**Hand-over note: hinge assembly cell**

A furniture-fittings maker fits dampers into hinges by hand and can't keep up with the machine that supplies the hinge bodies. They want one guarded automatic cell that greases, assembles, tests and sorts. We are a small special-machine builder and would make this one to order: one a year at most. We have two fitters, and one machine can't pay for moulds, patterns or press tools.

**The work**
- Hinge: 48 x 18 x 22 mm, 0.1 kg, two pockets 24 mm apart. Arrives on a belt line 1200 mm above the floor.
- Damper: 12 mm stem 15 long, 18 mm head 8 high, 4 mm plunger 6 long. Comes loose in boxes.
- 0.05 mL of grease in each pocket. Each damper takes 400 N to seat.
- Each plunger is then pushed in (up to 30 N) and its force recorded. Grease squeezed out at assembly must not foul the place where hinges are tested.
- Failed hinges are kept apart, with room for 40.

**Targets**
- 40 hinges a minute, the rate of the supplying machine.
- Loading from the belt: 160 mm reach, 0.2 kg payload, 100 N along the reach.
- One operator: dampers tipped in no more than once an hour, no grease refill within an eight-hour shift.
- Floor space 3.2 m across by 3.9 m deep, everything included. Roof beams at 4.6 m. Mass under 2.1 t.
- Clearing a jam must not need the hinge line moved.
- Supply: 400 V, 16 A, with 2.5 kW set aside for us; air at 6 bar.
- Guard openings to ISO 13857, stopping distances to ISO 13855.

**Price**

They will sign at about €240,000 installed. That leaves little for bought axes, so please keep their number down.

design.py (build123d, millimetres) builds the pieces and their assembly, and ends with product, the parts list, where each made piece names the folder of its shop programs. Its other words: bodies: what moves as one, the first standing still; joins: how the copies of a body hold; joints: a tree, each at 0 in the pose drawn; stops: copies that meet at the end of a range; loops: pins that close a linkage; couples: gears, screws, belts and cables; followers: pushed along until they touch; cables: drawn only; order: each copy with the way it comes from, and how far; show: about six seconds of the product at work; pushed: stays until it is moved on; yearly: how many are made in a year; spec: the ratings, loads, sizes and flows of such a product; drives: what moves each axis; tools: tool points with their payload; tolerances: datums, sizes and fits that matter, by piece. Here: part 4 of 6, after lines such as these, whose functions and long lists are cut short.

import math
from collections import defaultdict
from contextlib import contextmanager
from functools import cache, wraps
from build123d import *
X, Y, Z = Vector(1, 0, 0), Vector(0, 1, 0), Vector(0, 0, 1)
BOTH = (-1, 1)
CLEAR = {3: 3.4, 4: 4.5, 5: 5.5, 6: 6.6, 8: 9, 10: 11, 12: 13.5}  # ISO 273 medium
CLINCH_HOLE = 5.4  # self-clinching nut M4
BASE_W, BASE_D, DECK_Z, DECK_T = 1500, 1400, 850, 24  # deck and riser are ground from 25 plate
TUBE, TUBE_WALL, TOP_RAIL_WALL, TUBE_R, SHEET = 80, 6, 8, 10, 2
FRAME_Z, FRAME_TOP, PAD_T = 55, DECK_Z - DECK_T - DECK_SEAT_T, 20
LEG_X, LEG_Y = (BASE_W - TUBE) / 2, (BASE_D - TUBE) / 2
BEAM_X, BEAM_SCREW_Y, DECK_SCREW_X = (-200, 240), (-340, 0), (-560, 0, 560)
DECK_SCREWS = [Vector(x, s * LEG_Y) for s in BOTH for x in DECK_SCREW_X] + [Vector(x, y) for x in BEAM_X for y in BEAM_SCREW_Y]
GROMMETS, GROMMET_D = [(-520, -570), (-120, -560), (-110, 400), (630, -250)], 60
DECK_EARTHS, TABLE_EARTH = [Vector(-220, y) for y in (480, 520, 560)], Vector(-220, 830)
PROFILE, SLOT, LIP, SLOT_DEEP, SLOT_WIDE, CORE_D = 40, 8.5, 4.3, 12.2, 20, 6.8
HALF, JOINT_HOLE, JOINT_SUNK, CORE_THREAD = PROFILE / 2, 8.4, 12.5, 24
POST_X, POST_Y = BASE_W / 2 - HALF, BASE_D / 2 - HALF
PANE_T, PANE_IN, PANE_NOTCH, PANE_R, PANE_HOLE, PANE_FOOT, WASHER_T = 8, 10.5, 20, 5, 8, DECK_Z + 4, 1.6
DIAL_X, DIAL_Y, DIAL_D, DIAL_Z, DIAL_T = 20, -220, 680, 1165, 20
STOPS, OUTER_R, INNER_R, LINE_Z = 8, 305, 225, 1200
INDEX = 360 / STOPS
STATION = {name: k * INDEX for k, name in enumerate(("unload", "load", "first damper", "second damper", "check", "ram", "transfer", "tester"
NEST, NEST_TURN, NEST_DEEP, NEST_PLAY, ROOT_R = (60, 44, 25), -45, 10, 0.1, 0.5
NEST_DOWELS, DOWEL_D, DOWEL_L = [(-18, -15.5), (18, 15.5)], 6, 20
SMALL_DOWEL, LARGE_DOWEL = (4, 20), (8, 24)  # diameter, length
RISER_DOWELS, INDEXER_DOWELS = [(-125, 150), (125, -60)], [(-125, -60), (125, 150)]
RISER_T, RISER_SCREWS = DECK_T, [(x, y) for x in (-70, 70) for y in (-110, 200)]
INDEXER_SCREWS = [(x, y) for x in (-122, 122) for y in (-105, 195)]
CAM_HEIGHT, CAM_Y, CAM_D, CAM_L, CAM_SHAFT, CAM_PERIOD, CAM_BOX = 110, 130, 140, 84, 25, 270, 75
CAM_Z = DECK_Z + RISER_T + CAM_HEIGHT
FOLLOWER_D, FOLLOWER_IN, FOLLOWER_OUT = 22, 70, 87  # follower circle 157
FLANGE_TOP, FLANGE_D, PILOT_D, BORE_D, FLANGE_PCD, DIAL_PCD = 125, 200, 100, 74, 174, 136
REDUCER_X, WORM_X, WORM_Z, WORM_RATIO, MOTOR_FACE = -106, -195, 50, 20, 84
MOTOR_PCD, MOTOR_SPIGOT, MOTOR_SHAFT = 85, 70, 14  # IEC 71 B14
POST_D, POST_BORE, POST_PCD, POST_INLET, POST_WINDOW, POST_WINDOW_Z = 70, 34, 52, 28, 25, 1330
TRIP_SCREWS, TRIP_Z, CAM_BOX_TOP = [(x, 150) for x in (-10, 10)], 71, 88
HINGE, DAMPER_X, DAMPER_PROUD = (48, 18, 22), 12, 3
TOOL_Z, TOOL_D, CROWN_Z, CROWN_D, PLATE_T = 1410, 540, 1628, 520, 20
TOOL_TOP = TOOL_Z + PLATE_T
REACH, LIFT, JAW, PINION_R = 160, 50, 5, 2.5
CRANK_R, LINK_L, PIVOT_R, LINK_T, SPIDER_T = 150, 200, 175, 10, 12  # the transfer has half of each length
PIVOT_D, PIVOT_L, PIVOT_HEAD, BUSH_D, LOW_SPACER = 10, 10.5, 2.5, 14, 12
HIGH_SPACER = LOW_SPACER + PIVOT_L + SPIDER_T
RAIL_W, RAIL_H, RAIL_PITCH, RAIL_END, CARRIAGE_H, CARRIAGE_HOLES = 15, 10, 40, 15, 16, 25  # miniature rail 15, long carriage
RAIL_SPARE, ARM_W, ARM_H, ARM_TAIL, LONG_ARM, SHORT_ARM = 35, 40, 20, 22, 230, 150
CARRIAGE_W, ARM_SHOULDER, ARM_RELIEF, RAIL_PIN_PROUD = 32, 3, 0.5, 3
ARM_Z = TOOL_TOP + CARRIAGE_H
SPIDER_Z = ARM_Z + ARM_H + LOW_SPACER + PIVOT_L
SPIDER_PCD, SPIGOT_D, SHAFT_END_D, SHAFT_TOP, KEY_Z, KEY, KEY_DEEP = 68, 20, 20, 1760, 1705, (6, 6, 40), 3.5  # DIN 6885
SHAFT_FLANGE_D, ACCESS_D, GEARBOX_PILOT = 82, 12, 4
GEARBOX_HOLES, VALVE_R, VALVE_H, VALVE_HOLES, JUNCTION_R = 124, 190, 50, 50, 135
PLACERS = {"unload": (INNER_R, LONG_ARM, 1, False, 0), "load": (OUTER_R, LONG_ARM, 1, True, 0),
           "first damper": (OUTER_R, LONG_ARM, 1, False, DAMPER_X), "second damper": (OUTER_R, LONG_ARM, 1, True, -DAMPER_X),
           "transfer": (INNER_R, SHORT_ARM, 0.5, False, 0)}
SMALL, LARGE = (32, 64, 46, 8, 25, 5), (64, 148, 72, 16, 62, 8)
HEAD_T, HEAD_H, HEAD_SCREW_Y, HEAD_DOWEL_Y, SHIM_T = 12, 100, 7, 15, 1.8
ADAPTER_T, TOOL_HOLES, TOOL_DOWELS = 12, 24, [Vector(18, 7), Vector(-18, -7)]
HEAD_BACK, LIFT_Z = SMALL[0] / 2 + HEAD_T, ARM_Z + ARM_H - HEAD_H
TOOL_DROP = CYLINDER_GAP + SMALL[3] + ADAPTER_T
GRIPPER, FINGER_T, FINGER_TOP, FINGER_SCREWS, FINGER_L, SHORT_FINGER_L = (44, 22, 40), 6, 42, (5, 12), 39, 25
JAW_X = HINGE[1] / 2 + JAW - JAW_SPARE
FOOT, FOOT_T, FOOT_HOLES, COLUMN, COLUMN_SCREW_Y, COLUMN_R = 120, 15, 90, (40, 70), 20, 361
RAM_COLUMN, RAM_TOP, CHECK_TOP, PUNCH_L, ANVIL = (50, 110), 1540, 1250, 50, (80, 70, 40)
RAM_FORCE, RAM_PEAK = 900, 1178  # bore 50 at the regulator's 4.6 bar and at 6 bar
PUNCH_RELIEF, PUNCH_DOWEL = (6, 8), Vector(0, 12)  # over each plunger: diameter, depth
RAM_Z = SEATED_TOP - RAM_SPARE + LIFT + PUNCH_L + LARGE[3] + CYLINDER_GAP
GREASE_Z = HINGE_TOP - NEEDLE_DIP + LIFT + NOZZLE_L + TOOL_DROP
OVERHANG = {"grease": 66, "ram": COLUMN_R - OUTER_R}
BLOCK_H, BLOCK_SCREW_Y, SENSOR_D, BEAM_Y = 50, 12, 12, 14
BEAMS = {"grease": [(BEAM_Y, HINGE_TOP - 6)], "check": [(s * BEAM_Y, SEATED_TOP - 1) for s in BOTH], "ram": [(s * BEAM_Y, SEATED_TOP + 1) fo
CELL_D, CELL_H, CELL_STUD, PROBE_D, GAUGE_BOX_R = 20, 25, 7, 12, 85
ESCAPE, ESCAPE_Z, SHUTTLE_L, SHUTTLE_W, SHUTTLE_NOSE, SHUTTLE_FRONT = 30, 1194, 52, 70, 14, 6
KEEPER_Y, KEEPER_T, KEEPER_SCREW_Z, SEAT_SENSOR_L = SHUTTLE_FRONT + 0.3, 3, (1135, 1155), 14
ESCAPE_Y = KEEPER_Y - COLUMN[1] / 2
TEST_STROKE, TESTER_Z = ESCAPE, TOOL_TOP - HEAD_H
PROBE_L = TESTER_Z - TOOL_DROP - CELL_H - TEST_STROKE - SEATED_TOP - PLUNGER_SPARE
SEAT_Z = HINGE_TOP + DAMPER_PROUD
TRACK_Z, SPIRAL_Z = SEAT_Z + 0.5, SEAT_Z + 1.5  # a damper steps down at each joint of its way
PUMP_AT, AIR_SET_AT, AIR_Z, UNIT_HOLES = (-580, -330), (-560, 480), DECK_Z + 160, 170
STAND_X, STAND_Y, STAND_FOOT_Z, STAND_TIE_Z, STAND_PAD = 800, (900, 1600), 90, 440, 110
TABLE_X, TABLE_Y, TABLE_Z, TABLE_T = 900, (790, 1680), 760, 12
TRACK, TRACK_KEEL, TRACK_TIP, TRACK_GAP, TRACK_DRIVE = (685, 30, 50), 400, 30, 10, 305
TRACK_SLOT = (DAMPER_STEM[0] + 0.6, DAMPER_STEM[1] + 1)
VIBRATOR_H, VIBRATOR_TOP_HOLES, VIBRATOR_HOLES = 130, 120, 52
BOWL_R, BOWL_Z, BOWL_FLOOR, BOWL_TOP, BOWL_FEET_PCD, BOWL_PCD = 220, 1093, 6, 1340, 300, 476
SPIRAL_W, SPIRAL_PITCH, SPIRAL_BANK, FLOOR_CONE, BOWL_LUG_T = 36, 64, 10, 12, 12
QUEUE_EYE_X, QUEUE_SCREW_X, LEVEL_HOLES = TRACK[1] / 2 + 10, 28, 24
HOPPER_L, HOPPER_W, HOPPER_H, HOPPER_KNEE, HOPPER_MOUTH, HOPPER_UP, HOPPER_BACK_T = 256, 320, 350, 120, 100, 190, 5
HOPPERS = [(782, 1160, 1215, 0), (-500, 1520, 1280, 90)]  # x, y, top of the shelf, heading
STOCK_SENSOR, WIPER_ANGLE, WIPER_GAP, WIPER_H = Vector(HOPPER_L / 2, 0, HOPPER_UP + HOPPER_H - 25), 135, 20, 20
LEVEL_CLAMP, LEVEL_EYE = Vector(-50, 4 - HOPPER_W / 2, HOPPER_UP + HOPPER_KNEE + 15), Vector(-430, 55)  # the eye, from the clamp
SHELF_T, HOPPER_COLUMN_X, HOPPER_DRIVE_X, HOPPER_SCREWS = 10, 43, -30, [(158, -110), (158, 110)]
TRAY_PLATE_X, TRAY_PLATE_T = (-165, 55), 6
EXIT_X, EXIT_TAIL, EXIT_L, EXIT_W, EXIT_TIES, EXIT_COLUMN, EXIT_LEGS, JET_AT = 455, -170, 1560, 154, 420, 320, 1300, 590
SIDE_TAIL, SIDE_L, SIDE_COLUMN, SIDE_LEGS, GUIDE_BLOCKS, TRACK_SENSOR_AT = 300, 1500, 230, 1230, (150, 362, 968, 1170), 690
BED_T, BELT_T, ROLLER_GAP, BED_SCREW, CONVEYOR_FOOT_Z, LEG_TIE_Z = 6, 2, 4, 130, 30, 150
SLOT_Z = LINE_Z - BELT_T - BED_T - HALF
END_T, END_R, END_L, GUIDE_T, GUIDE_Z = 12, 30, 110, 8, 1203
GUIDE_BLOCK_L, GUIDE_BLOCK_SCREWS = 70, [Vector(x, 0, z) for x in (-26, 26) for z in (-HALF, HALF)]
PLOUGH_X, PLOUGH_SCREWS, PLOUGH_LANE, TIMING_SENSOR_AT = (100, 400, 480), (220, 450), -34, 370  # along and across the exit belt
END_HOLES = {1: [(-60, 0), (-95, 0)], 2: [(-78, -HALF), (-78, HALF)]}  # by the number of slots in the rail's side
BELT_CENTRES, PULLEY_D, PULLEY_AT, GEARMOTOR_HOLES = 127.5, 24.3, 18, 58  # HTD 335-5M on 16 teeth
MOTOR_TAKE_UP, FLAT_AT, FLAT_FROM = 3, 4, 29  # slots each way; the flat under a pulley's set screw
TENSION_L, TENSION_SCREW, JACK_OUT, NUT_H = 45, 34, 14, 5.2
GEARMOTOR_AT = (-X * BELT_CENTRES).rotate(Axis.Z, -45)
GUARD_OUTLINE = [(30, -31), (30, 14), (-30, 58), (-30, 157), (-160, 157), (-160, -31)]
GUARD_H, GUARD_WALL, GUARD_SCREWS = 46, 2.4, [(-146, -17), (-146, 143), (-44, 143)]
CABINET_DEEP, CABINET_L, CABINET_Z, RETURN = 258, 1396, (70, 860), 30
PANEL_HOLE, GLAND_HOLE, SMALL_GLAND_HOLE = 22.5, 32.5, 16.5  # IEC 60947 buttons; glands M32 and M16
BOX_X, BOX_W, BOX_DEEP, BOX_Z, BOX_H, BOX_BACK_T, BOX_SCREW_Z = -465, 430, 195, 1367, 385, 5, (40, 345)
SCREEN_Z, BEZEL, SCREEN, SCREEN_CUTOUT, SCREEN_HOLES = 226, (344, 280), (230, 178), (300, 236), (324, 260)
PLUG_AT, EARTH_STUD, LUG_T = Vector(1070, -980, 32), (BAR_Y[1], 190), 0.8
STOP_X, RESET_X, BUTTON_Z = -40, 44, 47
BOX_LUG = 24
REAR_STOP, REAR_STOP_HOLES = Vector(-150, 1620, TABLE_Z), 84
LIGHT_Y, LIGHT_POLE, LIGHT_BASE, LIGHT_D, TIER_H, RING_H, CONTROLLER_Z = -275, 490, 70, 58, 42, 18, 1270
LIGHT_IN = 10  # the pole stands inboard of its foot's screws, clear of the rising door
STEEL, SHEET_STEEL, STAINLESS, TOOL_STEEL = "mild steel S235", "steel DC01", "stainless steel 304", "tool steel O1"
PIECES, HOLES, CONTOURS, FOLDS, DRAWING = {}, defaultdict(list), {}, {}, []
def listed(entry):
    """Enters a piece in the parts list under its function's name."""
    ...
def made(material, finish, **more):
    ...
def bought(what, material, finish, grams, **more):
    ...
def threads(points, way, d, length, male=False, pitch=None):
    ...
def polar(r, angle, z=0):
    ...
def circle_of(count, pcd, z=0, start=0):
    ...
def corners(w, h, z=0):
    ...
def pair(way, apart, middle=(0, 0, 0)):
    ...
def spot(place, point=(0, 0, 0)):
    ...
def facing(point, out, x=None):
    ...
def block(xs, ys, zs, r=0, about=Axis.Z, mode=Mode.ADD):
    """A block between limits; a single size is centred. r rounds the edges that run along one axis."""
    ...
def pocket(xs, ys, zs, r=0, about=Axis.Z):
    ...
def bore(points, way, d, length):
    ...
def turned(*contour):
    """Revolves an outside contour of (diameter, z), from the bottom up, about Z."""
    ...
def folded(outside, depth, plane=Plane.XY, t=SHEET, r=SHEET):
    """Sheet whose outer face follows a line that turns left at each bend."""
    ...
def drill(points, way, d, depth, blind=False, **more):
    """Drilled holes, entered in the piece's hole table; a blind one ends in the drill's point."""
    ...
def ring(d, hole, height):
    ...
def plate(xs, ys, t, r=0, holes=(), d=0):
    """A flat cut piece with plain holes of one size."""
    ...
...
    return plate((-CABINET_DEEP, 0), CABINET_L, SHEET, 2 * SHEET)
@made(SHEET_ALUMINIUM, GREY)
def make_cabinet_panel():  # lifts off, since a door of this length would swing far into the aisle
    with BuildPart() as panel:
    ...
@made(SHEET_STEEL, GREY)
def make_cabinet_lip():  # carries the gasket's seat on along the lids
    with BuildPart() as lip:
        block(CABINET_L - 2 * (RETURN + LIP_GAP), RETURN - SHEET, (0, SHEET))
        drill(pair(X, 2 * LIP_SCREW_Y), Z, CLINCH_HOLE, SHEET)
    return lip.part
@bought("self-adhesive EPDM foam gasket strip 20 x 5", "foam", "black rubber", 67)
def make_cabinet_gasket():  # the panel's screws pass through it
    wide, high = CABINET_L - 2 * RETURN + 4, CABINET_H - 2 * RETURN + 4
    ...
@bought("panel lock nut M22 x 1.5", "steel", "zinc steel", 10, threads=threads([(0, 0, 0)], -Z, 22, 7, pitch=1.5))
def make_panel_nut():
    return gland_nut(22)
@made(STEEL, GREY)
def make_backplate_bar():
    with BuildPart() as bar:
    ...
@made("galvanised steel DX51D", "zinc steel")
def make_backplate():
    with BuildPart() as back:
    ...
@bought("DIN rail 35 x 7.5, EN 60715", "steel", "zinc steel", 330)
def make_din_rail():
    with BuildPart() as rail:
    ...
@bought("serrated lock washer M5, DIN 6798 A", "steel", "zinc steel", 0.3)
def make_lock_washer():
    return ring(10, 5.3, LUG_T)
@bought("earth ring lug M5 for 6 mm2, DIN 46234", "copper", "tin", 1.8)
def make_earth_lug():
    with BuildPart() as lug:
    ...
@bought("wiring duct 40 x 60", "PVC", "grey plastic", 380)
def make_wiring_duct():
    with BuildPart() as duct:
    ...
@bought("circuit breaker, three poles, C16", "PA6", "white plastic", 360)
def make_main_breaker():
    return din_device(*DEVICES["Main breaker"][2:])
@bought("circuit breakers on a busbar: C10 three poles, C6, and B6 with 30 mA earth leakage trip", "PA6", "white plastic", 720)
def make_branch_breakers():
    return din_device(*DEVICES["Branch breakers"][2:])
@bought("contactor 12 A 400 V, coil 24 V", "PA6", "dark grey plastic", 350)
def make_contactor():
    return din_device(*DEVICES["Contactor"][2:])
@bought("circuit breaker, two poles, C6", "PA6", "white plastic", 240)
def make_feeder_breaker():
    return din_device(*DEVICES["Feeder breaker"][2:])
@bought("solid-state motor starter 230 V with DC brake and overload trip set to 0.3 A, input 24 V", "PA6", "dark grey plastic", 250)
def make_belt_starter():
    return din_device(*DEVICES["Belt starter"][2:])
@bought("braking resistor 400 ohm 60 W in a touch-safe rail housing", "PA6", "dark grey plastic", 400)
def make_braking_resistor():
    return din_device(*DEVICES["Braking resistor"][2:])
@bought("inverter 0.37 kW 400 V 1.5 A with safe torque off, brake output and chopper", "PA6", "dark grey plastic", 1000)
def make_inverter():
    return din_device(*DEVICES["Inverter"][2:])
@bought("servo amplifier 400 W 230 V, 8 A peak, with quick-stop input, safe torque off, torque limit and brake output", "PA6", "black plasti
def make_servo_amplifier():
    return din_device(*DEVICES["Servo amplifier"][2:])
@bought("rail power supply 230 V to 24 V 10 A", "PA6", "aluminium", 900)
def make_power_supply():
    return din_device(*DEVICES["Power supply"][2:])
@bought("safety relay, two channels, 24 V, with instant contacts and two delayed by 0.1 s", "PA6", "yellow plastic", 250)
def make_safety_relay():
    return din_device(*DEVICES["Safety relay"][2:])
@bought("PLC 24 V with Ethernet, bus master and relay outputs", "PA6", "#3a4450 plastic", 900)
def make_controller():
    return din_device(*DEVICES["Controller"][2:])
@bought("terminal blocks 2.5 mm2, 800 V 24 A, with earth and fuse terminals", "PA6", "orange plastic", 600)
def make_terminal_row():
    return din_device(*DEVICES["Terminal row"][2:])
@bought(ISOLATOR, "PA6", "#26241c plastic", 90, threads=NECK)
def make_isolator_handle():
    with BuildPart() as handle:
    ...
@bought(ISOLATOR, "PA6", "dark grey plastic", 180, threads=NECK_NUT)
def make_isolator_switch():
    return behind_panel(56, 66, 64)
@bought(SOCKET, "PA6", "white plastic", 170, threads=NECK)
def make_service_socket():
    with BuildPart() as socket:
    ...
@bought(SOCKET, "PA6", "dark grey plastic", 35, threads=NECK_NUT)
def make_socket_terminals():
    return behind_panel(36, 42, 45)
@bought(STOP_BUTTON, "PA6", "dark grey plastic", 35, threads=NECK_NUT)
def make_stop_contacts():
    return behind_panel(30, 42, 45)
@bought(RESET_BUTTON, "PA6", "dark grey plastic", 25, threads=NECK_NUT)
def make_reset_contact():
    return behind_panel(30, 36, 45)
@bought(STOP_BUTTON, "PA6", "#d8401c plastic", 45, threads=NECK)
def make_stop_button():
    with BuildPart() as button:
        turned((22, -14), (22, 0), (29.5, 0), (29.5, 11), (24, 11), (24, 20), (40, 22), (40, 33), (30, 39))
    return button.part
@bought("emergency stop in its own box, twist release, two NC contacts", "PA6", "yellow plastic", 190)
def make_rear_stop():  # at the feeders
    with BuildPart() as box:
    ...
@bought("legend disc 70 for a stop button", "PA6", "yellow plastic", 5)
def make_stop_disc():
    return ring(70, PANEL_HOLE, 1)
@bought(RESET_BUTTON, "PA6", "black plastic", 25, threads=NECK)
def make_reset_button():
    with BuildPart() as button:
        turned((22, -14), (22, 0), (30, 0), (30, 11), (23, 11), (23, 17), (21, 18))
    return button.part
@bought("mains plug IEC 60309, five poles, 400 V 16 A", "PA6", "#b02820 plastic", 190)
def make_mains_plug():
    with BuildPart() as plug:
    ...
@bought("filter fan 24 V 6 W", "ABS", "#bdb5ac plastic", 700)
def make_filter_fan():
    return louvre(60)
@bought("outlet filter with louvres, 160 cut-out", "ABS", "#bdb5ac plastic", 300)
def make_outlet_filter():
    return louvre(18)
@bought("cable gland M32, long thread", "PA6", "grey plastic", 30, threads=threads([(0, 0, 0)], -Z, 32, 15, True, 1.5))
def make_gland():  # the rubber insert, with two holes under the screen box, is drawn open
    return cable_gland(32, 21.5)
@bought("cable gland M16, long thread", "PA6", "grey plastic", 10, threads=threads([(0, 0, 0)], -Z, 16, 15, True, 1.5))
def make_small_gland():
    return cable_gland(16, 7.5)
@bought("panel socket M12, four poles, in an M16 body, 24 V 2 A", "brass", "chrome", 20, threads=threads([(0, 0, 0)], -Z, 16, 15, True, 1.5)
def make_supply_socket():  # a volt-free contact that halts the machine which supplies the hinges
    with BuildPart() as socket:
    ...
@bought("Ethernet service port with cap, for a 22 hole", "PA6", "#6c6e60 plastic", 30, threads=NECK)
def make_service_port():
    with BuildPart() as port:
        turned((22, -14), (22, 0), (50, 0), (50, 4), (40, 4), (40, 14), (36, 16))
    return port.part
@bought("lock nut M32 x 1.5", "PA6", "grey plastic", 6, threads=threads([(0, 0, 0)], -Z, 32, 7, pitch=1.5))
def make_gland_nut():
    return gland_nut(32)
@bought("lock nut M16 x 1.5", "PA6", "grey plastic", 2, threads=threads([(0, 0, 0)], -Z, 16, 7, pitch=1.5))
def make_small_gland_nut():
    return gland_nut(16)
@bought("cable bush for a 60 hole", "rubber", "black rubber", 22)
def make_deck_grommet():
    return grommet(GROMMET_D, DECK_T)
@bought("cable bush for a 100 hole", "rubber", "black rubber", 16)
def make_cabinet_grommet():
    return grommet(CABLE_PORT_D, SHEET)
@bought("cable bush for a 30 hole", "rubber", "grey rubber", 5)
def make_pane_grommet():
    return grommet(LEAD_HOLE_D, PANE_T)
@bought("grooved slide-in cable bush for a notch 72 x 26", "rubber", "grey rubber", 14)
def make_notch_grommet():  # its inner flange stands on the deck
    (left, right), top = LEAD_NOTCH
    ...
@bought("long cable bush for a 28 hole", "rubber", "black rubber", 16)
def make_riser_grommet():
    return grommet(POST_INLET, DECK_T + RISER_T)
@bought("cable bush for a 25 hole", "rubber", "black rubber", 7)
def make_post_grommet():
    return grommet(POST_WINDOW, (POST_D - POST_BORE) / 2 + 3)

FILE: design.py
@made(SHEET_STEEL, "#84866e paint")
def make_screen_box():
    half = BOX_W / 2
    with BuildPart() as box:
        folded([(RETURN - half, 0), (-half, 0), (-half, -BOX_DEEP), (half, -BOX_DEEP), (half, 0), (half - RETURN, 0)], BOX_H - 2 * SHEET, Plane.XY.offset(SHEET))
        with BuildSketch(Plane.XZ.offset(BOX_DEEP)):
            with Locations((0, SCREEN_Z)):
                RectangleRounded(*SCREEN_CUTOUT, 3)
                with GridLocations(*SCREEN_HOLES, 2, 2):
                    Circle(CLEAR[4] / 2)
            with Locations((STOP_X, BUTTON_Z), (RESET_X, BUTTON_Z)):
                Circle(PANEL_HOLE / 2)
        extrude(amount=-SHEET, mode=Mode.SUBTRACT)
        bore([SIDE_GLAND], -X, SMALL_GLAND_HOLE, SHEET)
        bore([SERVICE_PORT], -X, PANEL_HOLE, SHEET)
        drill([(x, 0, z) for x, z in BOX_SCREWS], -Y, CLINCH_HOLE, SHEET)
    return box.part


@made(SHEET_STEEL, "#84866e paint")
def make_screen_box_roof():
    return plate(BOX_W, (-BOX_DEEP, 0), SHEET, 2 * SHEET)


@made(SHEET_STEEL, "#84866e paint")
def make_screen_box_floor():
    return plate(BOX_W, (-BOX_DEEP, 0), SHEET, 2 * SHEET, [BOX_GLAND], GLAND_HOLE)


@made(STEEL, "#84866e paint")
def make_screen_box_back():
    with BuildPart() as back:
        block((-BASE_W / 2 - BOX_X, BOX_W / 2), (0, BOX_H), (0, BOX_BACK_T), 4)
        for z in BOX_SCREW_Z:
            block((0, BOX_W / 2 + BOX_LUG), (z - BOX_LUG, z + BOX_LUG), (0, BOX_BACK_T), 6)
            bore([((BOX_W + BOX_LUG) / 2, z)], Z, CLEAR[8], BOX_BACK_T)
        bore(BOX_SCREWS, Z, 5, BOX_BACK_T)
        bore([(-POST_X - BOX_X, z) for z in BOX_SCREW_Z], Z, CLEAR[6], BOX_BACK_T)
    return back.part


TOUCH_PANEL = "touch panel 12 inch, 24 V 20 W, Ethernet"


@bought(TOUCH_PANEL, "ABS", "#6c6e60 plastic", 2300, threads=threads(corners(*SCREEN_HOLES), Z, 4, 7.5))
def make_touch_panel():
    with BuildPart() as panel:
        block(*BEZEL, (0, 10), 8)
        chamfer(panel.faces().sort_by(Axis.Z)[-1].edges(), 3)
        block(SCREEN_CUTOUT[0] - 2, SCREEN_CUTOUT[1] - 2, (-55, 0), 4)
        pocket(*SCREEN, (6, 10))
        bore(corners(*SCREEN_HOLES), Z, 4, 7.5)
    return panel.part


@bought(TOUCH_PANEL, "PC", "#8494a0 plastic", 200)
def make_touch_screen():
    return plate(*SCREEN, 2)


STACK_LIGHT = "stack light 58, three tiers, 24 V 6 W, on a pole"


@bought(STACK_LIGHT, "aluminium", "black paint", 420)
def make_light_pole():
    with BuildPart() as pole:
        block((-18 - LIGHT_IN, 18), 110, (0, 6), 8)
        turned((34, 6), (22, 30), (22, LIGHT_POLE), (LIGHT_D - 6, LIGHT_POLE + 25), (LIGHT_D - 6, LIGHT_POLE + LIGHT_BASE))
        bore(pair(Y, 90, X * -LIGHT_IN), Z, CLEAR[6], 6)
    return pole.part


@bought(STACK_LIGHT, "PC", "#f4e4dc plastic", 60)
def make_light_tier():
    return ring(LIGHT_D, 0, TIER_H)


@bought(STACK_LIGHT, "PC", "#5c1c24 plastic", 20)
def make_light_ring():
    return ring(LIGHT_D - 2, 0, RING_H)


# ---------------------------------------------------------------- standard parts

CAP_HEAD = {3: 5.5, 4: 7, 5: 8.5, 6: 10, 8: 13, 10: 16, 12: 18}
BUTTON_HEAD = {4: 7.6, 5: 9.5, 6: 10.5, 8: 14}
SCREW_KINDS = {"Cap": "ISO4762", "Button": "ISO7380", "Sunk": "ISO10642", "Set": "ISO4026", "Hex": "ISO4017"}


@cache
def make_screw(kind, m, length):
    head = {"Cap": lambda: [(m / 2, 0), (CAP_HEAD[m] / 2, 0), (CAP_HEAD[m] / 2, m)],
            "Button": lambda: [(m / 2, 0), (BUTTON_HEAD[m] / 2, 0), (BUTTON_HEAD[m] / 2, 0.15 * m), (0.42 * m, 0.55 * m)],
            "Sunk": lambda: [(m / 2, -0.62 * m), (1.12 * m, 0)]}.get(kind, lambda: [(m / 2, 0)])()
    with BuildPart() as screw:
        with BuildSketch(Plane.XZ):
            Polygon((0, -length), (m / 2, -length), *head, (0, head[-1][1]), align=None)
        revolve(axis=Axis.Z)
        with BuildSketch(Plane.XY.offset(head[-1][1])):
            RegularPolygon(m * {"Cap": 0.4, "Set": 0.25, "Hex": 5 / 6}.get(kind, 0.31), 6, major_radius=False)
        if kind == "Hex":
            extrude(amount=2 * m / 3)
        else:
            extrude(amount=-0.4 * m, mode=Mode.SUBTRACT)
    return screw.part


def hex_nut(flats, m, height):
    with BuildPart() as nut:
        with BuildSketch():
            RegularPolygon(flats / 2, 6, major_radius=False)
            Circle(m / 2, mode=Mode.SUBTRACT)
        extrude(amount=height)
    return nut.part


@listed({"bought": "ISO4035 M20"})
def make_foot_nut():
    return hex_nut(30, 20, 10)


@listed({"bought": "ISO4035 M8"})
def make_conveyor_foot_nut():
    return hex_nut(13, 8, 4)


@listed({"bought": "ISO7089 M6"})
def make_pane_washer():
    return ring(12, 6.4, WASHER_T)


@bought("distance washer 6.4 x 18 x 5", "aluminium", "aluminium", 3)
def make_pane_spacer():
    return ring(18, 6.4, PANE_GAP)


@listed({"bought": "ISO4032 M6"})
def make_jam_nut():
    return hex_nut(10, 6, NUT_H)


@listed({"bought": "ISO4032 M5"})
def make_earth_nut():
    return hex_nut(8, 5, 4.7)


@listed({"bought": "STUD M5x12"})
def make_earth_stud():
    with BuildPart() as stud:
        turned((5, 0), (5, 11.4), (3.8, 12))
    return stud.part


@listed({"bought": "CLINCH M4"})
def make_clinch_nut():
    with BuildPart() as nut:
        turned((CLINCH_HOLE, -0.9), (CLINCH_HOLE, 0), (7.9, 0), (7.9, 2))
        bore([(0, 0, -1)], Z, 4, 3)
    return nut.part


@bought("lock nut M12 x 1", "brass", "chrome", 4, threads=threads([(0, 0, 0)], Z, SENSOR_D, 4, pitch=1))
def make_fine_nut():
    return hex_nut(17, SENSOR_D, 4)


def dowel(d, length):
    with BuildPart() as pin:
        turned((0.8 * d, 0), (d, d / 10), (d, length - d / 10), (0.8 * d, length))
    return pin.part


@listed({"bought": f"ISO2338 {DOWEL_D}x{DOWEL_L}"})
def make_dowel():
    return dowel(DOWEL_D, DOWEL_L)


@listed({"bought": "ISO2338 {}x{}".format(*SMALL_DOWEL)})
def make_small_dowel():
    return dowel(*SMALL_DOWEL)


@listed({"bought": "ISO2338 {}x{}".format(*LARGE_DOWEL)})
def make_large_dowel():
    return dowel(*LARGE_DOWEL)


@listed({"bought": "BEARING 6001"})
def make_roller_bearing_inner():
    return ring(17.1, 12, 8)


@listed({"bought": "BEARING 6001"})
def make_roller_bearing_outer():
    return ring(28, 17.2, 8)


@listed({"bought": "BEARING 6005"})
def make_crank_bearing_inner():
    return ring(32, 25, 12)


@listed({"bought": "BEARING 6005"})
def make_crank_bearing_outer():
    return ring(47, 32.1, 12)


# ---------------------------------------------------------------- places, in the order of assembly

PLACES, BODIES, STEPS = defaultdict(list), defaultdict(list), [[]]
JOINS, JOINTS, LOOPS, COUPLES, DRIVES, END_STOPS, TOOLS = [], [], [], [], [], [], []
HERE = Location()

class Site:
    """A local frame on one body. Pieces are put there in the order of assembly, each coming from way."""

    def __init__(self, at=HERE, body="base"):
        self.at, self.body = at, body

    def on(self, at=HERE, body=None):
        return Site(self.at * at, body or self.body)

    def point(self, *p):
        return spot(self.at, Vector(*p))

    def way(self, direction):
        return self.point(direction) - self.point()

    def copy(self, piece, place=HERE):
        PLACES[piece].append(self.at * place)
        BODIES[self.body].append(f"{piece}-{len(PLACES[piece])}")
        return BODIES[self.body][-1]

    def step(self, copies, way=Z, travel=60, **how):
        STEPS[-1].append({"put": copies, "from": self.way(way), "travel": travel, **how})
        return copies

    def put(self, piece, place=HERE, way=Z, travel=60):
        return self.step([self.copy(piece, place)], way, travel)[0]

    def put_all(self, piece, places, way=Z, travel=60):
        return self.step([self.copy(piece, place) for place in places], way, travel)

    def screw(self, kind, m, length, points, out, sunk=0):
        """Screws on the dial, tower, heads, pulleys, feeders and doors are set with medium thread lock."""
        name = f"{kind} screw M{m}x{length}"
        PIECES[name] = {"bought": f"{SCREW_KINDS[kind]} M{m}x{length}", "finish": "blackened steel"}
        self.put_all(name, [facing(p, out) for p in points], out, length + sunk + 2)

    def nuts(self, points, out, along):
        """Hammer nuts under points on a profile's face: dropped into the slot, then turned a quarter."""
        for p in points:
            nut = self.copy("Hammer nut", facing(Vector(p) - out * LIP, out, along))
            self.step([nut], out, 12, turn={"at": self.point(p), "axis": self.way(out), "angle": 90})

    def dowels(self, piece, into, points, out, deep=None):
        """Dowels pressed into a copy at points on its face, by half their length unless deep is given."""
        deep = deep or {"Small dowel": SMALL_DOWEL[1], "Dowel": DOWEL_L, "Large dowel": LARGE_DOWEL[1]}[piece] / 2
        join("press", into, *self.put_all(piece, [facing(Vector(p) - out * deep, out) for p in points], out, deep + 2))

    def connect(self, centres, out, sunk=True):
        """Screws across a profile into the core of the next."""
        self.screw("Button", 8, 45 if sunk else 60, [Vector(c) + out * (HALF - JOINT_SUNK * sunk) for c in centres], out, JOINT_SUNK * sunk)

    @contextmanager
    def aside(self, name, way=Z, travel=100, path=None):
        STEPS.append([])
        yield self
        steps = STEPS.pop()
        STEPS[-1].append({"group": name, "steps": steps})
        if path:
            STEPS[-1].append({"put": [f"@{name}"], "path": [self.way(move) for move in path]})
        else:
            self.step([f"@{name}"], way, travel)

    def joint(self, name, kind, at, axis, span=None, **more):
        """A new body of the joint's name that moves on this one."""
        JOINTS.append({"name": name, "type": kind, "on": self.body, "moves": name, "at": self.point(at), "axis": self.way(axis), **({"range": span} if span else {}), **more})
        return self.on(body=name)


@contextmanager
def brought_in(*moves):
    """The pieces put here come through the guard; the moves lead outward, on from the first of each."""
    first = len(STEPS[-1])
    yield
    for step in STEPS[-1][first:]:
        step["path"] = [step.pop("from") * step.pop("travel"), *moves]


def join(how, first, *others):
    JOINS.extend([first, other, how] for other in others)


def drive(joint, by, rated, peak, speed, **more):
    DRIVES.append({"joint": joint, "by": by, "rated": rated, "peak": peak, "speed": speed, **more})


def raised(points, by):
    return [Vector(p) + by for p in points]


FLOOR = Site()
QUARTERS = [(1, -1), (1, 1), (-1, 1), (-1, -1)]
SIDES = {-1: "left", 1: "right"}


def fit_frame(kind, x, ys, foot_z, levels):
    """A welded frame on four feet; levels are (height, the rail that runs along x there)."""
    feet = [Vector(sx * x, ys[sy > 0]) for sx, sy in QUARTERS]
    legs = FLOOR.put_all(f"{kind} leg", [Pos(p + Z * foot_z) * Rot(0, 0, 90 * k) for k, p in enumerate(feet)])
    for z, long_rail in levels:
        rails = FLOOR.put_all(long_rail, [Pos(0, y, z) for y in ys], travel=DECK_Z)
        cross = FLOOR.put_all(f"{kind} cross rail", [Pos(s * x, sum(ys) / 2, z) * Rot(0, 0, 90) for s in BOTH], travel=DECK_Z)
        for rail, ends in zip(rails + cross, ((0, 3), (1, 2), (2, 3), (0, 1))):
            join("weld", rail, *[legs[k] for k in ends])  # MIG fillet welds
    for pad, leg in zip(FLOOR.put_all(f"{kind} pad", [Pos(p + Z * (foot_z - PAD_T)) for p in feet], -Z), legs):
        join("weld", pad, leg)
    return feet, rails


def fit_feet(feet, foot_z):
    FLOOR.put_all("Foot nut", [Pos(p + Z * (foot_z - PAD_T - 10)) for p in feet], -Z)
    FLOOR.put_all("Levelling foot", [Pos(p) for p in feet], -Z, 120)


def fit_earth(site, length=10):
    """One lug to a screw; the serrated washer cuts through the coat."""
    site.put("Lock washer")
    site.put("Earth lug", Pos(0, 0, LUG_T))
    site.screw("Button", 5, length, [Z * 2 * LUG_T], Z)


def fit_base():
    top = FRAME_TOP - TUBE / 2
    feet, rails = fit_frame("Base", LEG_X, (-LEG_Y, LEG_Y), FRAME_Z, [(FRAME_Z + TUBE / 2, "Base bottom rail"), (top, "Base top rail")])
    beams = FLOOR.put_all("Base cross rail", [Pos(x, 0, top) * Rot(0, 0, 90) for x in BEAM_X], travel=100)
    for beam in beams:
        join("weld", beam, *rails)
    for p, seat in zip(DECK_SCREWS, FLOOR.put_all("Deck seat", [Pos(p + Z * FRAME_TOP) for p in DECK_SCREWS])):
        join("weld", seat, beams[p.X > 0] if p.X in BEAM_X else rails[p.Y > 0])
    fit_feet(feet, FRAME_Z)
    deck = FLOOR.put("Deck", Pos(0, 0, DECK_Z))
    FLOOR.screw("Sunk", 8, 35, raised(DECK_SCREWS, Z * DECK_Z), Z)
    join("press", deck, *FLOOR.put_all("Deck grommet", [Pos(x, y, DECK_Z) for x, y in GROMMETS]))
    for p in DECK_EARTHS:
        fit_earth(FLOOR.on(Pos(p + Z * DECK_Z)))


def fit_indexer():
    riser = FLOOR.on(DIAL * Pos(0, 0, DECK_Z))
    riser.dowels("Large dowel", "Deck-1", RISER_DOWELS, Z)
    with riser.aside("riser"):
        centre = riser.put("Centre post", Pos(0, 0, RISER_T))
        riser.dowels("Large dowel", centre, raised(POST_DOWELS, Z * RISER_T), -Z)
        riser.dowels("Large dowel", centre, raised(POST_DOWELS, Z * (TOOL_Z - DECK_Z)), Z)
        riser.dowels("Large dowel", riser.put("Indexer riser", way=-Z), raised(INDEXER_DOWELS, Z * RISER_T), Z)
        riser.screw("Sunk", 8, 40, circle_of(4, POST_PCD, start=45), -Z)
    riser.screw("Sunk", 8, 40, raised(RISER_SCREWS, Z * RISER_T), Z)
    join("press", "Deck-1", riser.put("Riser grommet", facing(Z * -DECK_T, -Z), -Z))
    case = FLOOR.on(DIAL * Pos(0, 0, CAM_Z))
    shaft = case.on(Pos(0, CAM_Y, 0))
    dial, cam = case.joint("dial", "hinge", Z * 76, Z), shaft.joint("camshaft", "hinge", X * 57, X)
    rotor = shaft.joint("index rotor", "hinge", spot(MOTOR_AT), Y)
    parts = [case.copy("Indexer housing"), dial.copy("Indexer wheel"), cam.copy("Indexer cam"), case.copy("Output seal", Pos(0, 0, 92)),
             dial.copy("Output bearing inner", Pos(0, 0, 62)), case.copy("Output bearing outer", Pos(0, 0, 62))]
    parts += [dial.copy("Cam follower", facing(p, p)) for p in circle_of(STOPS, 2 * FOLLOWER_IN, start=INDEX / 2)]
    for s in BOTH:
        seat = facing(X * s * 49, X * s)
        parts += [cam.copy("Taper bearing cone", seat), shaft.copy("Taper bearing cup", seat), shaft.copy("Camshaft seal", seat * Pos(0, 0, 19))]
    case.step(parts, Z, 600)
    case.screw("Cap", 12, 40, raised(INDEXER_SCREWS, Z * (20 - CAM_HEIGHT)), Z)
    fit_escapement("first damper")  # the motor will hide its foot
    with shaft.aside("index drive", -X, 200):
        _, wheel, worm = shaft.step([shaft.copy("Reducer case"), cam.copy("Worm wheel", facing(X * WORM_X, X, Z)), rotor.copy("Worm", MOTOR_AT)])
        motor = shaft.step([shaft.copy("Index motor", MOTOR_AT), rotor.copy("Index rotor", MOTOR_AT)], Y)
        for p in circle_of(4, MOTOR_PCD, -8, 45):
            shaft.screw("Hex", 6, 16, [spot(MOTOR_AT, p)], -Y)
    shaft.screw("Cap", 8, 25, raised(REDUCER_HOLES, X * -12), -X)
    COUPLES.append({"follows": "index rotor", "drive": "camshaft", "ratio": WORM_RATIO, "between": [worm, wheel], "unit": True})
    drive("camshaft", motor, 21, 35, 490, brake=True)  # at 60 Hz: 1.45 N m x 20 x 0.75 at 82 rpm, an index in 0.55 s


def fit_dial():
    dial = Site(DIAL * Pos(0, 0, CAM_Z), "dial")
    dial.put("Overload clutch", Pos(0, 0, FLANGE_TOP), travel=340)
    dial.screw("Cap", 8, 30, circle_of(6, FLANGE_PCD, FLANGE_TOP + 15), Z)
    case = dial.on(body="base")
    case.put("Trip switch", Pos(0, 0, CAM_BOX_TOP))
    case.screw("Cap", 6, 16, raised(TRIP_SCREWS, Z * (CAM_BOX_TOP + 6)), Z)
    top = Site(DIAL * Pos(0, 0, DIAL_Z + DIAL_T), "dial")
    plate_copy = top.put("Dial", travel=320)
    join("press", plate_copy, *top.put_all("Dowel", [Pos(p - Z * (DIAL_T + DOWEL_L / 2)) for p in DIAL_DOWELS]))
    top.screw("Cap", 8, 35, circle_of(6, DIAL_PCD, start=30), Z)
    join("press", plate_copy, *top.put_all("Dowel", [at * Pos(x, y, -DOWEL_L / 2) for at in NESTS.values() for x, y in NEST_DOWELS]))
    top.put_all("Nest", NESTS.values())
    floor = NEST[2] - NEST_DEEP
    top.screw("Cap", 6, 20, [spot(at, p) for at in NESTS.values() for p in pair(X, 2 * DAMPER_X, Z * (floor - 6.5))], Z)


def fit_cylinder(site, joint, kind, size, stroke, seconds):
    """A guided cylinder, screwed to what lies on its -x side; gives the site of its slide."""
    slide = site.joint(joint, "slide", Z * 2, -Z, [0, stroke])
    parts = site.step([site.copy(f"{kind} cylinder"), slide.copy(f"{kind} slide")], X)
    site.screw("Cap", size[5], 40 if size == SMALL else 80, cylinder_holes(size, size[0] / 2), X)
    drive(joint, parts, *((90, 121) if size == SMALL else (RAM_FORCE, RAM_PEAK)), round(stroke / seconds))
    return slide


def fit_head_plate(head, carrier, shim=0):
    """Dowelled and screwed to the end of an arm or to the tool plate; two more dowels take the cylinder."""
    end = Vector(-HEAD_BACK - shim, 0, HEAD_H - ARM_H / 2)
    head.dowels("Small dowel", carrier, pair(Y, 2 * HEAD_DOWEL_Y, end), X)
    if shim:
        head.put("Head shim", facing(end, X, Z), X)
    back = head.put("Head plate", Pos(-SMALL[0] / 2, 0), X)
    head.screw("Cap", 5, 20, pair(Y, 2 * HEAD_SCREW_Y, (-SMALL[0] / 2 - 5.5, 0, end.Z)), X)
    head.dowels("Small dowel", back, cylinder_dowels(-SMALL[0] / 2), X, HEAD_T)


@contextmanager
def tool_under(slide, piece="Tool adapter", turn=TOOL_TURN):
    """The tool is screwed to its adapter first, and the adapter then to the slide."""
    adapter = slide.on(Pos(0, 0, -TOOL_DROP))
    with adapter.aside(f"{slide.body} tool", -Z, 10):
        copy = adapter.put(piece)
        if piece == "Tool adapter":  # two dowels stand out of both faces, into the slide and the gripper
            adapter.on(turn).dowels("Small dowel", copy, raised(TOOL_DOWELS, Z * ADAPTER_T), Z, (SMALL_DOWEL[1] + ADAPTER_T) / 2)
        yield adapter.on(turn)
        adapter.on(turn).screw("Cap", 4, 16, pair(X, TOOL_HOLES, Z * (ADAPTER_T - 4.5)), Z)
    adapter.screw("Cap", 5, 14, pair(Y, 2 * SMALL[4], Z * 5.5), -Z)


def fit_placer(name):
    r, arm, share, _, shift = PLACERS[name]
    size = "Long" if share == 1 else "Short"
    rail = FLOOR.on(station(name, r - arm, TOOL_TOP))
    rail.dowels("Small dowel", "Tool plate-1", rail_pins(share), Z, SMALL_DOWEL[1] - RAIL_PIN_PROUD)
    rail.put(f"{size} rail")
    rail.screw("Cap", 3, 12, raised(rail_holes(share), Z * (RAIL_H - 4.5)), Z)
    with rail.joint(f"{name} reach", "slide", Z * 7, X, [0, REACH * share]).aside(f"{name} placer", X, 300) as reach:
        reach.put("Carriage")
        carrier = reach.put(f"{size} arm", Pos(0, 0, CARRIAGE_H))
        reach.screw("Cap", 3, 20, corners(CARRIAGE_HOLES, CARRIAGE_HOLES, CARRIAGE_H + ARM_H - 4), Z)
        head = reach.on(Pos(arm, 0, LIFT_Z - TOOL_TOP))
        fit_head_plate(head, carrier, SHIM_T)
        with tool_under(fit_cylinder(head, f"{name} lift", "Lift", SMALL, LIFT, 0.12)) as tool:
            halves = [tool.on(Rot(0, 0, turn)).joint(f"{name} {jaw}", "slide", (JAW_X - 3, 4, -34), -X, [0, JAW]) for turn, jaw in ((0, "jaw"), (180, "second jaw"))]
            middle = tool.joint(f"{name} pinion", "hinge", Z * -28, Z)
            gripper, pinion, *jaws = tool.step([tool.copy("Gripper"), middle.copy("Gripper pinion")] + [half.copy("Gripper jaw") for half in halves], -Z)
        for half, s in zip(halves, BOTH):
            hand = s * (-1 if shift < 0 else 1)
            piece = "Hinge finger" if not shift else "Damper finger" if hand > 0 else "Mirrored damper finger"
            half.put(piece, facing((JAW_X + FINGER_T / 2, 0, -FINGER_TOP), X * hand, Y * hand), X)
            half.screw("Cap", 3, 12, raised(JAW_HOLES, X * FINGER_T), X)
    drive(f"{name} jaw", [gripper, jaws[0]], 40, 50, 80)
    COUPLES.append({"follows": middle.body, "drive": f"{name} jaw", "ratio": math.degrees(1 / PINION_R), "between": [pinion, jaws[0]], "unit": True})
    COUPLES.append({"follows": f"{name} second jaw", "drive": middle.body, "ratio": math.radians(PINION_R), "between": [jaws[1], pinion], "unit": True})
    TOOLS.append({"on": gripper, "at": tool.point(0, -shift, 5 - FINGER_TOP - (SHORT_FINGER_L if shift else FINGER_L)), "payload_kg": 0.2})


def fit_link(crank, name):
    """Hangs a link on its crank pin."""
    _, _, share, above, _ = PLACERS[name]
    out = Z if above else -Z
    pin, pivot = crank_pin(name) + Z * (SPIDER_T * above), polar(PIVOT_R * share, STATION[name])
    rod = crank.joint(f"{name} link", "hinge", pin + out * 5, Z).on(facing(pin + out * ((PIVOT_L - LINK_T) / 2), out, pivot - crank_pin(name)))
    body = rod.put("Long link" if share == 1 else "Short link", travel=15)
    join("press", body, *rod.put_all("Link bush", [HERE, Pos(LINK_L * share, 0)], Z, 15))
    crank.put("Pivot", facing(pin, out), out, 20)
    crank.screw("Cap", 6, 25, [pin + out * (PIVOT_L + PIVOT_HEAD)], out)
    LOOPS.append({"between": [f"{name} link", f"{name} reach"], "at": rod.point(LINK_L * share, 0, LINK_T / 2), "axis": Z})


def fit_arm_pivot(name):
    _, _, share, above, _ = PLACERS[name]
    arm = Site(station(name, PIVOT_R * share, ARM_Z + ARM_H + (HIGH_SPACER if above else LOW_SPACER)), f"{name} reach")
    arm.put("Pivot", travel=20)
    arm.screw("Cap", 6, 65 if above else 40, [Z * (PIVOT_L + PIVOT_HEAD)], Z)


TESTER_AT = station("tester", INNER_R, TESTER_Z)


def fit_spigot_screws(site, points, out):
    site.put_all("Large washer", [facing(p, out) for p in points], out)
    site.screw("Cap", 8, 35, raised(points, out * 3), out)


def fit_tower():
    join("press", "Centre post-1", FLOOR.put("Post grommet", DIAL * facing((0, -POST_D / 2, POST_WINDOW_Z), -Y), -Y))
    with FLOOR.on(DIAL * Pos(0, 0, TOOL_TOP)).aside("tool plate") as tower:
        carrier = tower.put("Tool plate")
        tower.put_all("Pillar", [Pos(p) for p in PILLARS])
        fit_spigot_screws(tower, raised(PILLARS, Z * -PLATE_T), -Z)
        for piece, at in (("Junction block", JUNCTION_AT), ("Gauge box", GAUGE_BOX_AT)):
            tower.on(at).put(piece)
            tower.on(at).screw("Cap", 5, 40, pair(Y, VALVE_HOLES, Z * 30), Z)
        tester = FLOOR.on(TESTER_AT)
        fit_head_plate(tester, carrier)
        with tool_under(fit_cylinder(tester, "tester", "Tester", SMALL, TEST_STROKE, 0.2), "Tester adapter", TESTER_TURN) as tool:
            tool.put_all("Load cell", [Pos(p) for p in pair(X, TOOL_HOLES)], -Z)
        tool.put_all("Probe", [Pos(p) for p in pair(X, TOOL_HOLES, Z * (-CELL_H - PROBE_L))], -Z)
    tower.screw("Cap", 8, 25, circle_of(4, POST_PCD, -8.5, 45), Z)
    for name, (_, _, share, above, _) in PLACERS.items():
        fit_placer(name)
        Site(station(name, PIVOT_R * share, ARM_Z + ARM_H), f"{name} reach").put("High spacer" if above else "Low spacer")

    fixed = FLOOR.on(DIAL * Pos(0, 0, CROWN_Z + PLATE_T))
    shaft = fixed.joint("crank", "hinge", Z * -6, -Z, [0, CRANK_SWING])
    crank = Site(DIAL * Pos(0, 0, SPIDER_Z), "crank")
    lower, upper = ([name for name in PLACERS if PLACERS[name][3] == above] for above in (False, True))
    with crank.aside("spider", travel=200):
        crank.dowels("Dowel", crank.put("Spider"), [SPIDER_DOWEL + Z * SPIDER_T], Z, SPIDER_T)
        for name in lower:
            fit_link(crank, name)
    for name in lower + upper:
        if name in upper:
            fit_link(crank, name)
        fit_arm_pivot(name)
    with fixed.aside("crown", travel=200):  # the shaft is pressed into its bearing on the bench, and both lift off with the crown
        fixed.put("Crown plate")
        seat = Pos(0, 0, -12 - GEARBOX_PILOT)
        inner, _ = fixed.step([shaft.copy("Crank bearing inner", seat), fixed.copy("Crank bearing outer", seat)])
        join("press", inner, crank.put("Crank shaft", Pos(0, 0, SPIDER_T), -Z, 150))
        fixed.put_all("Valve island", [Rot(0, 0, angle) * Pos(VALVE_R, 0, -PLATE_T) for angle in STATION.values()], -Z)
        fixed.screw("Cap", 5, 60, [p for s in BOTH for p in circle_of(STOPS, 2 * VALVE_R + s * VALVE_HOLES, -PLATE_T - VALVE_H)], -Z)
        tips = [Pos(p - Z * (PLATE_T + CRANK_STOP_L)) for p in CRANK_STOPS]
        for stop, sleeve in zip(fixed.put_all("Crank stop", tips, -Z), fixed.put_all("Stop sleeve", tips, -Z)):
            join("press", stop, sleeve)
        fit_spigot_screws(fixed, CRANK_STOPS, Z)
    fit_spigot_screws(fixed, PILLARS, Z)
    crank.screw("Cap", 6, 25, circle_of(4, SPIDER_PCD, SPIDER_T + 12), Z, CROWN_Z - SPIDER_Z)
    fit_earth(fixed.on(CROWN_EARTH))
    crank.put("Key", Pos(SHAFT_END_D / 2 - KEY_DEEP, 0, KEY_Z - SPIDER_Z), X)
    servo = fixed.step([fixed.copy("Servo case"), shaft.copy("Servo output"), fixed.copy("Servo plug")], Z, 150)
    fixed.screw("Cap", 8, 30, corners(GEARBOX_HOLES, GEARBOX_HOLES, 12), Z)
    shaft.put("Large washer", Pos(0, 0, SERVO_H))
    shaft.screw("Cap", 8, 20, [Z * (SERVO_H + 3)], Z)
    drive("crank", servo[:2], 28, 80, 600, brake=True)  # 1.27 N m x 30 x 0.75 at 100 rpm


def fit_column(name, piece, at, z=DECK_Z):
    with FLOOR.on(at * Pos(0, 0, z)).aside(f"{name} column") as foot:
        foot.put("Column foot")
        foot.put(piece, Pos(0, 0, FOOT_T))
        foot.screw("Cap", 8, 25, pair(Y, 2 * COLUMN_SCREW_Y, Z * 8.5), -Z)
    foot.screw("Cap", 8, 25, corners(FOOT_HOLES, FOOT_HOLES, FOOT_T), Z)


def fit_escapement(name):
    fit_column(f"{name} escapement", "Escapement column", COLUMNS[f"{name} escapement"])
    fit_cylinder(FLOOR.on(ESCAPE_AT[name]), f"{name} escapement", "Short", SMALL, ESCAPE, 0.15)
    seat = Site(Pos(pick_point(name) + Vector(-ESCAPE, 0, SEAT_Z)), f"{name} escapement")
    seat.put("Shuttle", way=X)
    seat.screw("Cap", 5, 60, pair(Y, 2 * SMALL[4], (SHUTTLE_NOSE, ESCAPE_Y, ESCAPE_Z - SEAT_Z)), X)
    keeper = FLOOR.on(KEEPER_AT[name])
    keeper.put("Keeper", way=-Z)
    keeper.screw("Cap", 5, 12, KEEPER_SCREWS, -Z)
    keeper.put("Seat sensor", facing(SEAT_EYE, -Z), -Z)


def fit_columns():
    pieces = {"check": "Check", "ram": "Ram", "exit": "Conveyor", "side": "Conveyor", **{f"{name} track": "Track" for name in FEEDS}}
    for name, piece in pieces.items():
        fit_column(name, f"{piece} column", COLUMNS[name])
    fit_escapement("second damper")
    ram = FLOOR.on(station("ram", COLUMN_R, ANVIL_Z))
    ram.put("Anvil", way=-X)
    ram.screw("Cap", 8, 70, pair(Y, 2 * COLUMN_SCREW_Y, X * RAM_COLUMN[0]), X)


GREASE_AT = COLUMNS["grease"] * Pos(-COLUMN[0] / 2 - OVERHANG["grease"], 0, GREASE_Z) * Rot(0, 0, 180)
GREASE_TOOL = GREASE_AT * Pos(0, 0, -TOOL_DROP)
RAM_AT = station("ram", OUTER_R, RAM_Z) * Rot(0, 0, 180)
EYES = {name: [COLUMNS[name] * Pos(-(RAM_COLUMN if name == "ram" else COLUMN)[0] / 2, y, z) for y, z in beams] for name, beams in BEAMS.items()}
ESCAPE_AT = {name: Pos(pick_point(name)) * facing((ESCAPE_X, ESCAPE_Y, ESCAPE_Z), -X, Z) for name in FEEDS}
KEEPER_AT = {name: facing(pick_point(name) + Y * (KEEPER_Y + KEEPER_T), -Y, X) for name in FEEDS}


def fit_stations():
    fit_column("grease", "Grease column", COLUMNS["grease"])
    for name, at, size, section in (("grease", GREASE_AT, SMALL, COLUMN), ("ram", RAM_AT, LARGE, RAM_COLUMN)):
        head = FLOOR.on(at)
        with head.aside(f"{name} head", Y, 130):
            head.put(f"{name.capitalize()} outrigger", Pos(-size[0] / 2, 0))
            if name == "grease":
                with tool_under(fit_cylinder(head, "nozzle", "Lift", SMALL, LIFT, 0.15), "Valve adapter", HERE) as tool:
                    tool.put("Grease valve", way=-Z)
            else:
                punch = fit_cylinder(head, "ram", "Ram", LARGE, LIFT, 0.2).on(Pos(slide_holes(LARGE)[0] - Z * PUNCH_L))
                with punch.aside("punch", -Z):
                    punch.dowels("Small dowel", punch.put("Punch"), [PUNCH_DOWEL + Z * PUNCH_L], Z)
                punch.screw("Cap", 8, 50, [Z * 14], -Z)
        head.screw("Cap", 8, section[0] + 20, pair(Y, 2 * BLOCK_SCREW_Y, (-OVERHANG[name] - section[0], 0, BLOCK_H / 2)), -X)
    for name, eyes in EYES.items():
        for eye in map(FLOOR.on, eyes):
            eye.put("Part sensor", facing(X * -4, X), X, 90)
            eye.put("Fine nut", facing(X * (RAM_COLUMN if name == "ram" else COLUMN)[0], X), X)
    top = FLOOR.on(COLUMNS["ram"] * Pos(0, 0, RAM_TOP))
    top.put("Ram regulator")
    top.screw("Cap", 6, 16, pair(Y, 80, Z * 6), Z)
    for piece, at in (("Grease pump", PUMP_AT), ("Air set", AIR_SET_AT)):
        FLOOR.put(piece, Pos(*at, DECK_Z))
        FLOOR.screw("Cap", 8, 25, pair(Y, UNIT_HOLES, (*at, DECK_Z + 10)), Z)


def fit_vibrator(site, length=30):
    site.put("Linear vibrator")
    site.screw("Cap", 6, length, pair(Y, VIBRATOR_HOLES, Z * 20), Z)


def fit_feeders():
    levels = [(STAND_TIE_Z, "Stand tie"), (TABLE_Z - TABLE_T - TUBE / 2, "Stand top rail")]
    with FLOOR.aside("feeder stand", Y):
        feet, _ = fit_frame("Stand", STAND_X, STAND_Y, STAND_FOOT_Z, levels)
        fit_feet(feet, STAND_FOOT_Z)
    FLOOR.put("Feeder table", Pos(0, 0, TABLE_Z))
    FLOOR.screw("Sunk", 8, 25, raised(TABLE_SCREWS, Z * TABLE_Z), Z)
    fit_earth(FLOOR.on(Pos(TABLE_EARTH + Z * TABLE_Z)))
    FLOOR.put("Rear stop", Pos(REAR_STOP))
    FLOOR.screw("Cap", 5, 14, pair(X, REAR_STOP_HOLES, REAR_STOP + Z * 4), Z)
    for name, hand in FEEDS.items():
        track = FLOOR.on(TRACK_AT[name] * Pos(0, 0, TRACK_Z))
        seat = track.on(Pos(TRACK_DRIVE, 0, -TRACK[2] - VIBRATOR_H))
        seat.put("Track shim", Pos(0, 0, -SHIM_T))
        fit_vibrator(seat, 35)
        track.put("Feed track")
        track.screw("Cap", 5, 35, pair(X, VIBRATOR_TOP_HOLES, (TRACK_DRIVE, 0, -TRACK_SLOT[1] - 5.5)), Z, TRACK_SLOT[1])
        bowl = FLOOR.on(BOWL_AT[name])
        bowl.put(f"{SIDES[hand].capitalize()} bowl drive", Pos(0, 0, TABLE_Z))
        bowl.screw("Cap", 10, 25, circle_of(3, BOWL_FEET_PCD, TABLE_Z - TABLE_T, 30), -Z)
        bowl.put(f"{SIDES[hand].capitalize()} bowl", Pos(0, 0, BOWL_Z))
        bowl.screw("Cap", 10, 30, raised(BOWL_SCREWS, Z * (TABLE_Z + BOWL_LUG_T)), Z)
    for side, at, column_at, (_, _, z, _) in zip(("Right", "Left"), HOPPER_AT, HOPPER_COLUMNS, HOPPERS):
        fit_column(f"{side} hopper", f"{side} hopper column", column_at, TABLE_Z)
        shelf = FLOOR.on(at * Pos(0, 0, z))
        shelf.put("Hopper shelf")
        shelf.screw("Sunk", 8, 25, pair(X, 2 * COLUMN_SCREW_Y, X * HOPPER_COLUMN_X), Z)
        fit_vibrator(shelf.on(Pos(HOPPER_DRIVE_X, 0)))
        with shelf.on(Pos(0, 0, VIBRATOR_H)).aside(f"{side} tray") as tray:  # TIG stitch welds
            join("weld", tray.put("Tray plate"), tray.put("Hopper tray", Pos(0, 0, TRAY_PLATE_T)))
        tray.screw("Button", 5, 16, pair(X, VIBRATOR_TOP_HOLES, (HOPPER_DRIVE_X, 0, TRAY_PLATE_T + SHEET)), Z)
        with shelf.aside(f"{side} hopper", travel=220):  # TIG fillet welds
            back = shelf.put("Hopper back")
            walls = shelf.put_all("Hopper side", [Pos(0, 0, HOPPER_UP) * Rot(0, 0, turn) for turn in (0, 180)], -X)
            join("weld", back, *walls)
            join("weld", shelf.put("Hopper front", facing((-HOPPER_L / 2, 0, HOPPER_UP), -X, -Y), -X), *walls)
        shelf.screw("Button", 6, 16, raised(HOPPER_SCREWS, Z * HOPPER_BACK_T), Z)
        shelf.put("Stock sensor", Pos(STOCK_SENSOR))
        shelf.screw("Cap", 5, 25, [STOCK_SENSOR - X * 20], -X)
        with shelf.on(Pos(LEVEL_CLAMP)).aside(f"{side} level sensor", -Y, 60) as arm:
            join("clamp", arm.put("Level clamp"), arm.put("Level sensor", way=-X, travel=150))
        shelf.screw("Button", 5, 10, pair(X, LEVEL_HOLES, LEVEL_CLAMP + Y * SHEET), Y)


def fit_to_slots(site, piece, place, points, out, along, grip=END_T, kind="Cap", length=20):
    """A piece screwed to hammer nuts; points lie on the profile's face."""
    site.nuts(points, out, along)
    copy = site.put(piece, place, out, 30)
    site.screw(kind, 6, length, raised(points, out * grip), out)
    return copy


def fit_pulley(site):
    pulley = site.put("Pulley", Pos(0, 0, PULLEY_AT), travel=30)
    site.screw("Set", 4, 6, [(FLAT_AT + 6, 0, PULLEY_AT + 17)], X)
    return pulley


def fit_tensioner(site, name):
    """The jack screw's head bears on the end of a roller's plate, which is x = 0."""
    screw, line = Vector(-JACK_OUT - TENSION_SCREW, 0), Z * (END_T / 2)
    site.nuts([screw], Z, X)
    with site.aside(name, travel=30):
        site.put("Tension block", Pos(-JACK_OUT, 0))
        site.put("Jam nut", facing(line - X * JACK_OUT, X, Y), X)
        site.screw("Hex", 6, 25, [line - X * 4], X)
    site.screw("Button", 6, 20, [screw + Z * END_T], Z)


def fit_roller(turning, piece, width):
    """Both bearings are pressed on by their inner rings first."""
    with turning.aside(piece.lower(), Y, width):
        body = turning.put(piece, facing(Vector(), Y, X))
        for s in BOTH:
            seat = facing(Y * (s * width / 2), Y * s, X)
            inner, _ = turning.step([turning.copy("Roller bearing inner", seat), turning.on(body="base").copy("Roller bearing outer", seat)], Y * s, 50)
            join("press", body, inner)
    return body


def fit_conveyor(kind, at, length, width, cells, column_x, legs_x):
    name, face, slot = kind.lower(), width / 2, HALF * (cells - 1)
    floor = FLOOR.on(at)
    frame = floor.on(Pos(0, 0, LINE_Z - BELT_T - roller_r(cells)))
    start, column_side = frame_span(length, cells)[0], 1 if cells == 1 else -1
    column_screws = pair(X, 2 * COLUMN_SCREW_Y, (column_x, column_side * face, slot))
    with frame.aside(f"{name} conveyor"):
        frame.put_all(f"{kind} rail", [Pos(start, y) * Rot(180 * (y < 0), 0, 0) for y in rail_lines(width)])
        if cells == 1:
            ties = (EXIT_TIES, length - EXIT_TIES)
            frame.put_all("Exit tie", [Pos(x, PROFILE - face) for x in ties])
            for s in BOTH:
                frame.connect([(x, s * (face - HALF)) for x in ties], Y * s)
        frame.nuts(raised(bed_screws(length, width), Z * HALF * cells), Z, X)
        frame.put(f"{kind} bed", Pos(0, 0, roller_r(cells)))
        frame.screw("Sunk", 6, 16, raised(bed_screws(length, width), Z * roller_r(cells)), Z)
        ends = {"tail": (0, -X, frame.joint(f"{name} tail", "hinge", (0, face + 4), Y)), "drive": (length, X, frame.joint(f"{name} belt", "hinge", (length, face + 4), Y))}
        rollers = {}
        for s in BOTH:
            for end, (x, nose, turning) in ends.items():
                seat = facing((x, s * face, 0), Y * s, nose)
                side, piece = frame.on(seat), "End plate" if end == "tail" else "Nose plate" if s < 0 else "Drive plate"
                fit_to_slots(side, piece, HERE, END_HOLES[cells], Z, X, kind="Button")
                if s < 0:
                    rollers[end] = fit_roller(turning.on(Pos(x, 0)), f"{kind} {end} roller", width)
            if s < 0:
                band = frame.put(f"{kind} belt", facing((0, 0, 0), Y, X), Y, width + 50)
        COUPLES.append({"follows": f"{name} tail", "drive": f"{name} belt", "between": list(rollers.values()), "belt": band})
        x, nose, _ = ends["tail" if cells == 1 else "drive"]  # the side belt's tail stays put under the pick point
        for s in BOTH:
            heel = GUARD_OUTLINE[-1][0] if x and s > 0 else -END_L
            fit_tensioner(frame.on(facing((x, s * face, -slot), Y * s, nose) * Pos(heel, 0)), f"{name} {SIDES[s]} tensioner")
        mount = side.on(Pos(GEARMOTOR_AT))
        shaft = mount.joint(f"{name} motor", "hinge", Z * -5, Z)
        motor = mount.step([mount.copy("Belt motor"), shaft.copy("Belt motor shaft")], -Z)
        mount.screw("Cap", 5, 20, raised(GEARMOTOR_SCREWS, Z * END_T), Z)
        pulleys = [fit_pulley(shaft), fit_pulley(turning.on(seat))]
        toothed = side.copy("Timing belt", facing(Z * (PULLEY_AT + 6), Z, GEARMOTOR_AT))
        STEPS[-1].append({"put": [toothed], "in_place": "wound"})  # laid over the flanges with the motor slid in
        COUPLES.append({"follows": f"{name} motor", "drive": f"{name} belt", "between": pulleys, "belt": toothed})
        drive(f"{name} belt", motor, 2.5, 3.5, 430)  # 25 W at 72 rpm
        side.put("Belt guard", Pos(0, 0, END_T))
        side.screw("Cap", 5, 55, raised(GUARD_SCREWS, Z * (END_T + GUARD_H)), Z)
        frame.nuts(column_screws, Y * column_side, X)
        for s in BOTH:
            leg = floor.on(Pos(legs_x, s * (face + HALF)) * Rot(0, 0, 90 - 90 * s))
            upright = fit_to_slots(leg, "Conveyor leg", Pos(0, 0, CONVEYOR_FOOT_Z), [(0, -HALF, SLOT_Z)], Y, X, PROFILE, length=50)
            join("press", upright, leg.put("Profile cap", Pos(0, 0, SLOT_Z + HALF)))
            leg.put("Conveyor foot nut", Pos(0, 0, CONVEYOR_FOOT_Z - 4), -Z)
            leg.put("Conveyor foot", way=-Z)
        floor.put(f"{kind} leg tie", Pos(legs_x, -face, LEG_TIE_Z), X)
        for s in BOTH:
            floor.connect([(legs_x, s * (face + HALF), LEG_TIE_Z)], Y * s)
    frame.screw("Cap", 6, 50, raised(column_screws, Y * column_side * COLUMN[0]), Y * column_side)
    return frame

def fit_conveyors():
    frame = fit_conveyor("Exit", EXIT, EXIT_L, EXIT_W, 1, EXIT_COLUMN, EXIT_LEGS)
    for piece, x in (("Timing sensor", TIMING_SENSOR_AT), ("Reject jet", JET_AT), ("Belt sensor", EXIT_LEGS - PROFILE)):
        fit_to_slots(frame, piece, Pos(x, EXIT_W / 2), [(x, EXIT_W / 2)], Y, X)
    fit_to_slots(frame, "Plough bar", Pos(0, -EXIT_W / 2), [(x, -EXIT_W / 2) for x in PLOUGH_SCREWS], -Y, X)
    plough = FLOOR.on(EXIT * Pos(0, 0, GUIDE_Z))
    plough.put("Exit plough", travel=30)
    plough.screw("Button", 5, 16, raised(PLOUGH_HOLES, Z * GUIDE_T), Z)
    frame = fit_conveyor("Side", SIDE, SIDE_L, PROFILE, 2, SIDE_COLUMN, SIDE_LEGS)
    for s in BOTH:
        for piece, x in [("Guide block", x) for x in GUIDE_BLOCKS] + [("Track sensor", TRACK_SENSOR_AT)] * (s < 0):
            screws = raised(GUIDE_BLOCK_SCREWS if piece == "Guide block" else pair(Z, PROFILE), Vector(x, s * HALF))
            fit_to_slots(frame, piece, Pos(x, s * HALF) * Rot(0, 0, 90 - 90 * s), screws, Y * s, X)
        guide = FLOOR.on(SIDE * Pos(0, 0, GUIDE_Z + GUIDE_T / 2))
        guide.put("Side guide", Rot(90 - 90 * s, 0, 0), travel=30)
        guide.put_all("Knob screw", [Pos(x, s * (HALF + END_T / 2), GUIDE_T / 2) for x in GUIDE_BLOCKS], travel=25)
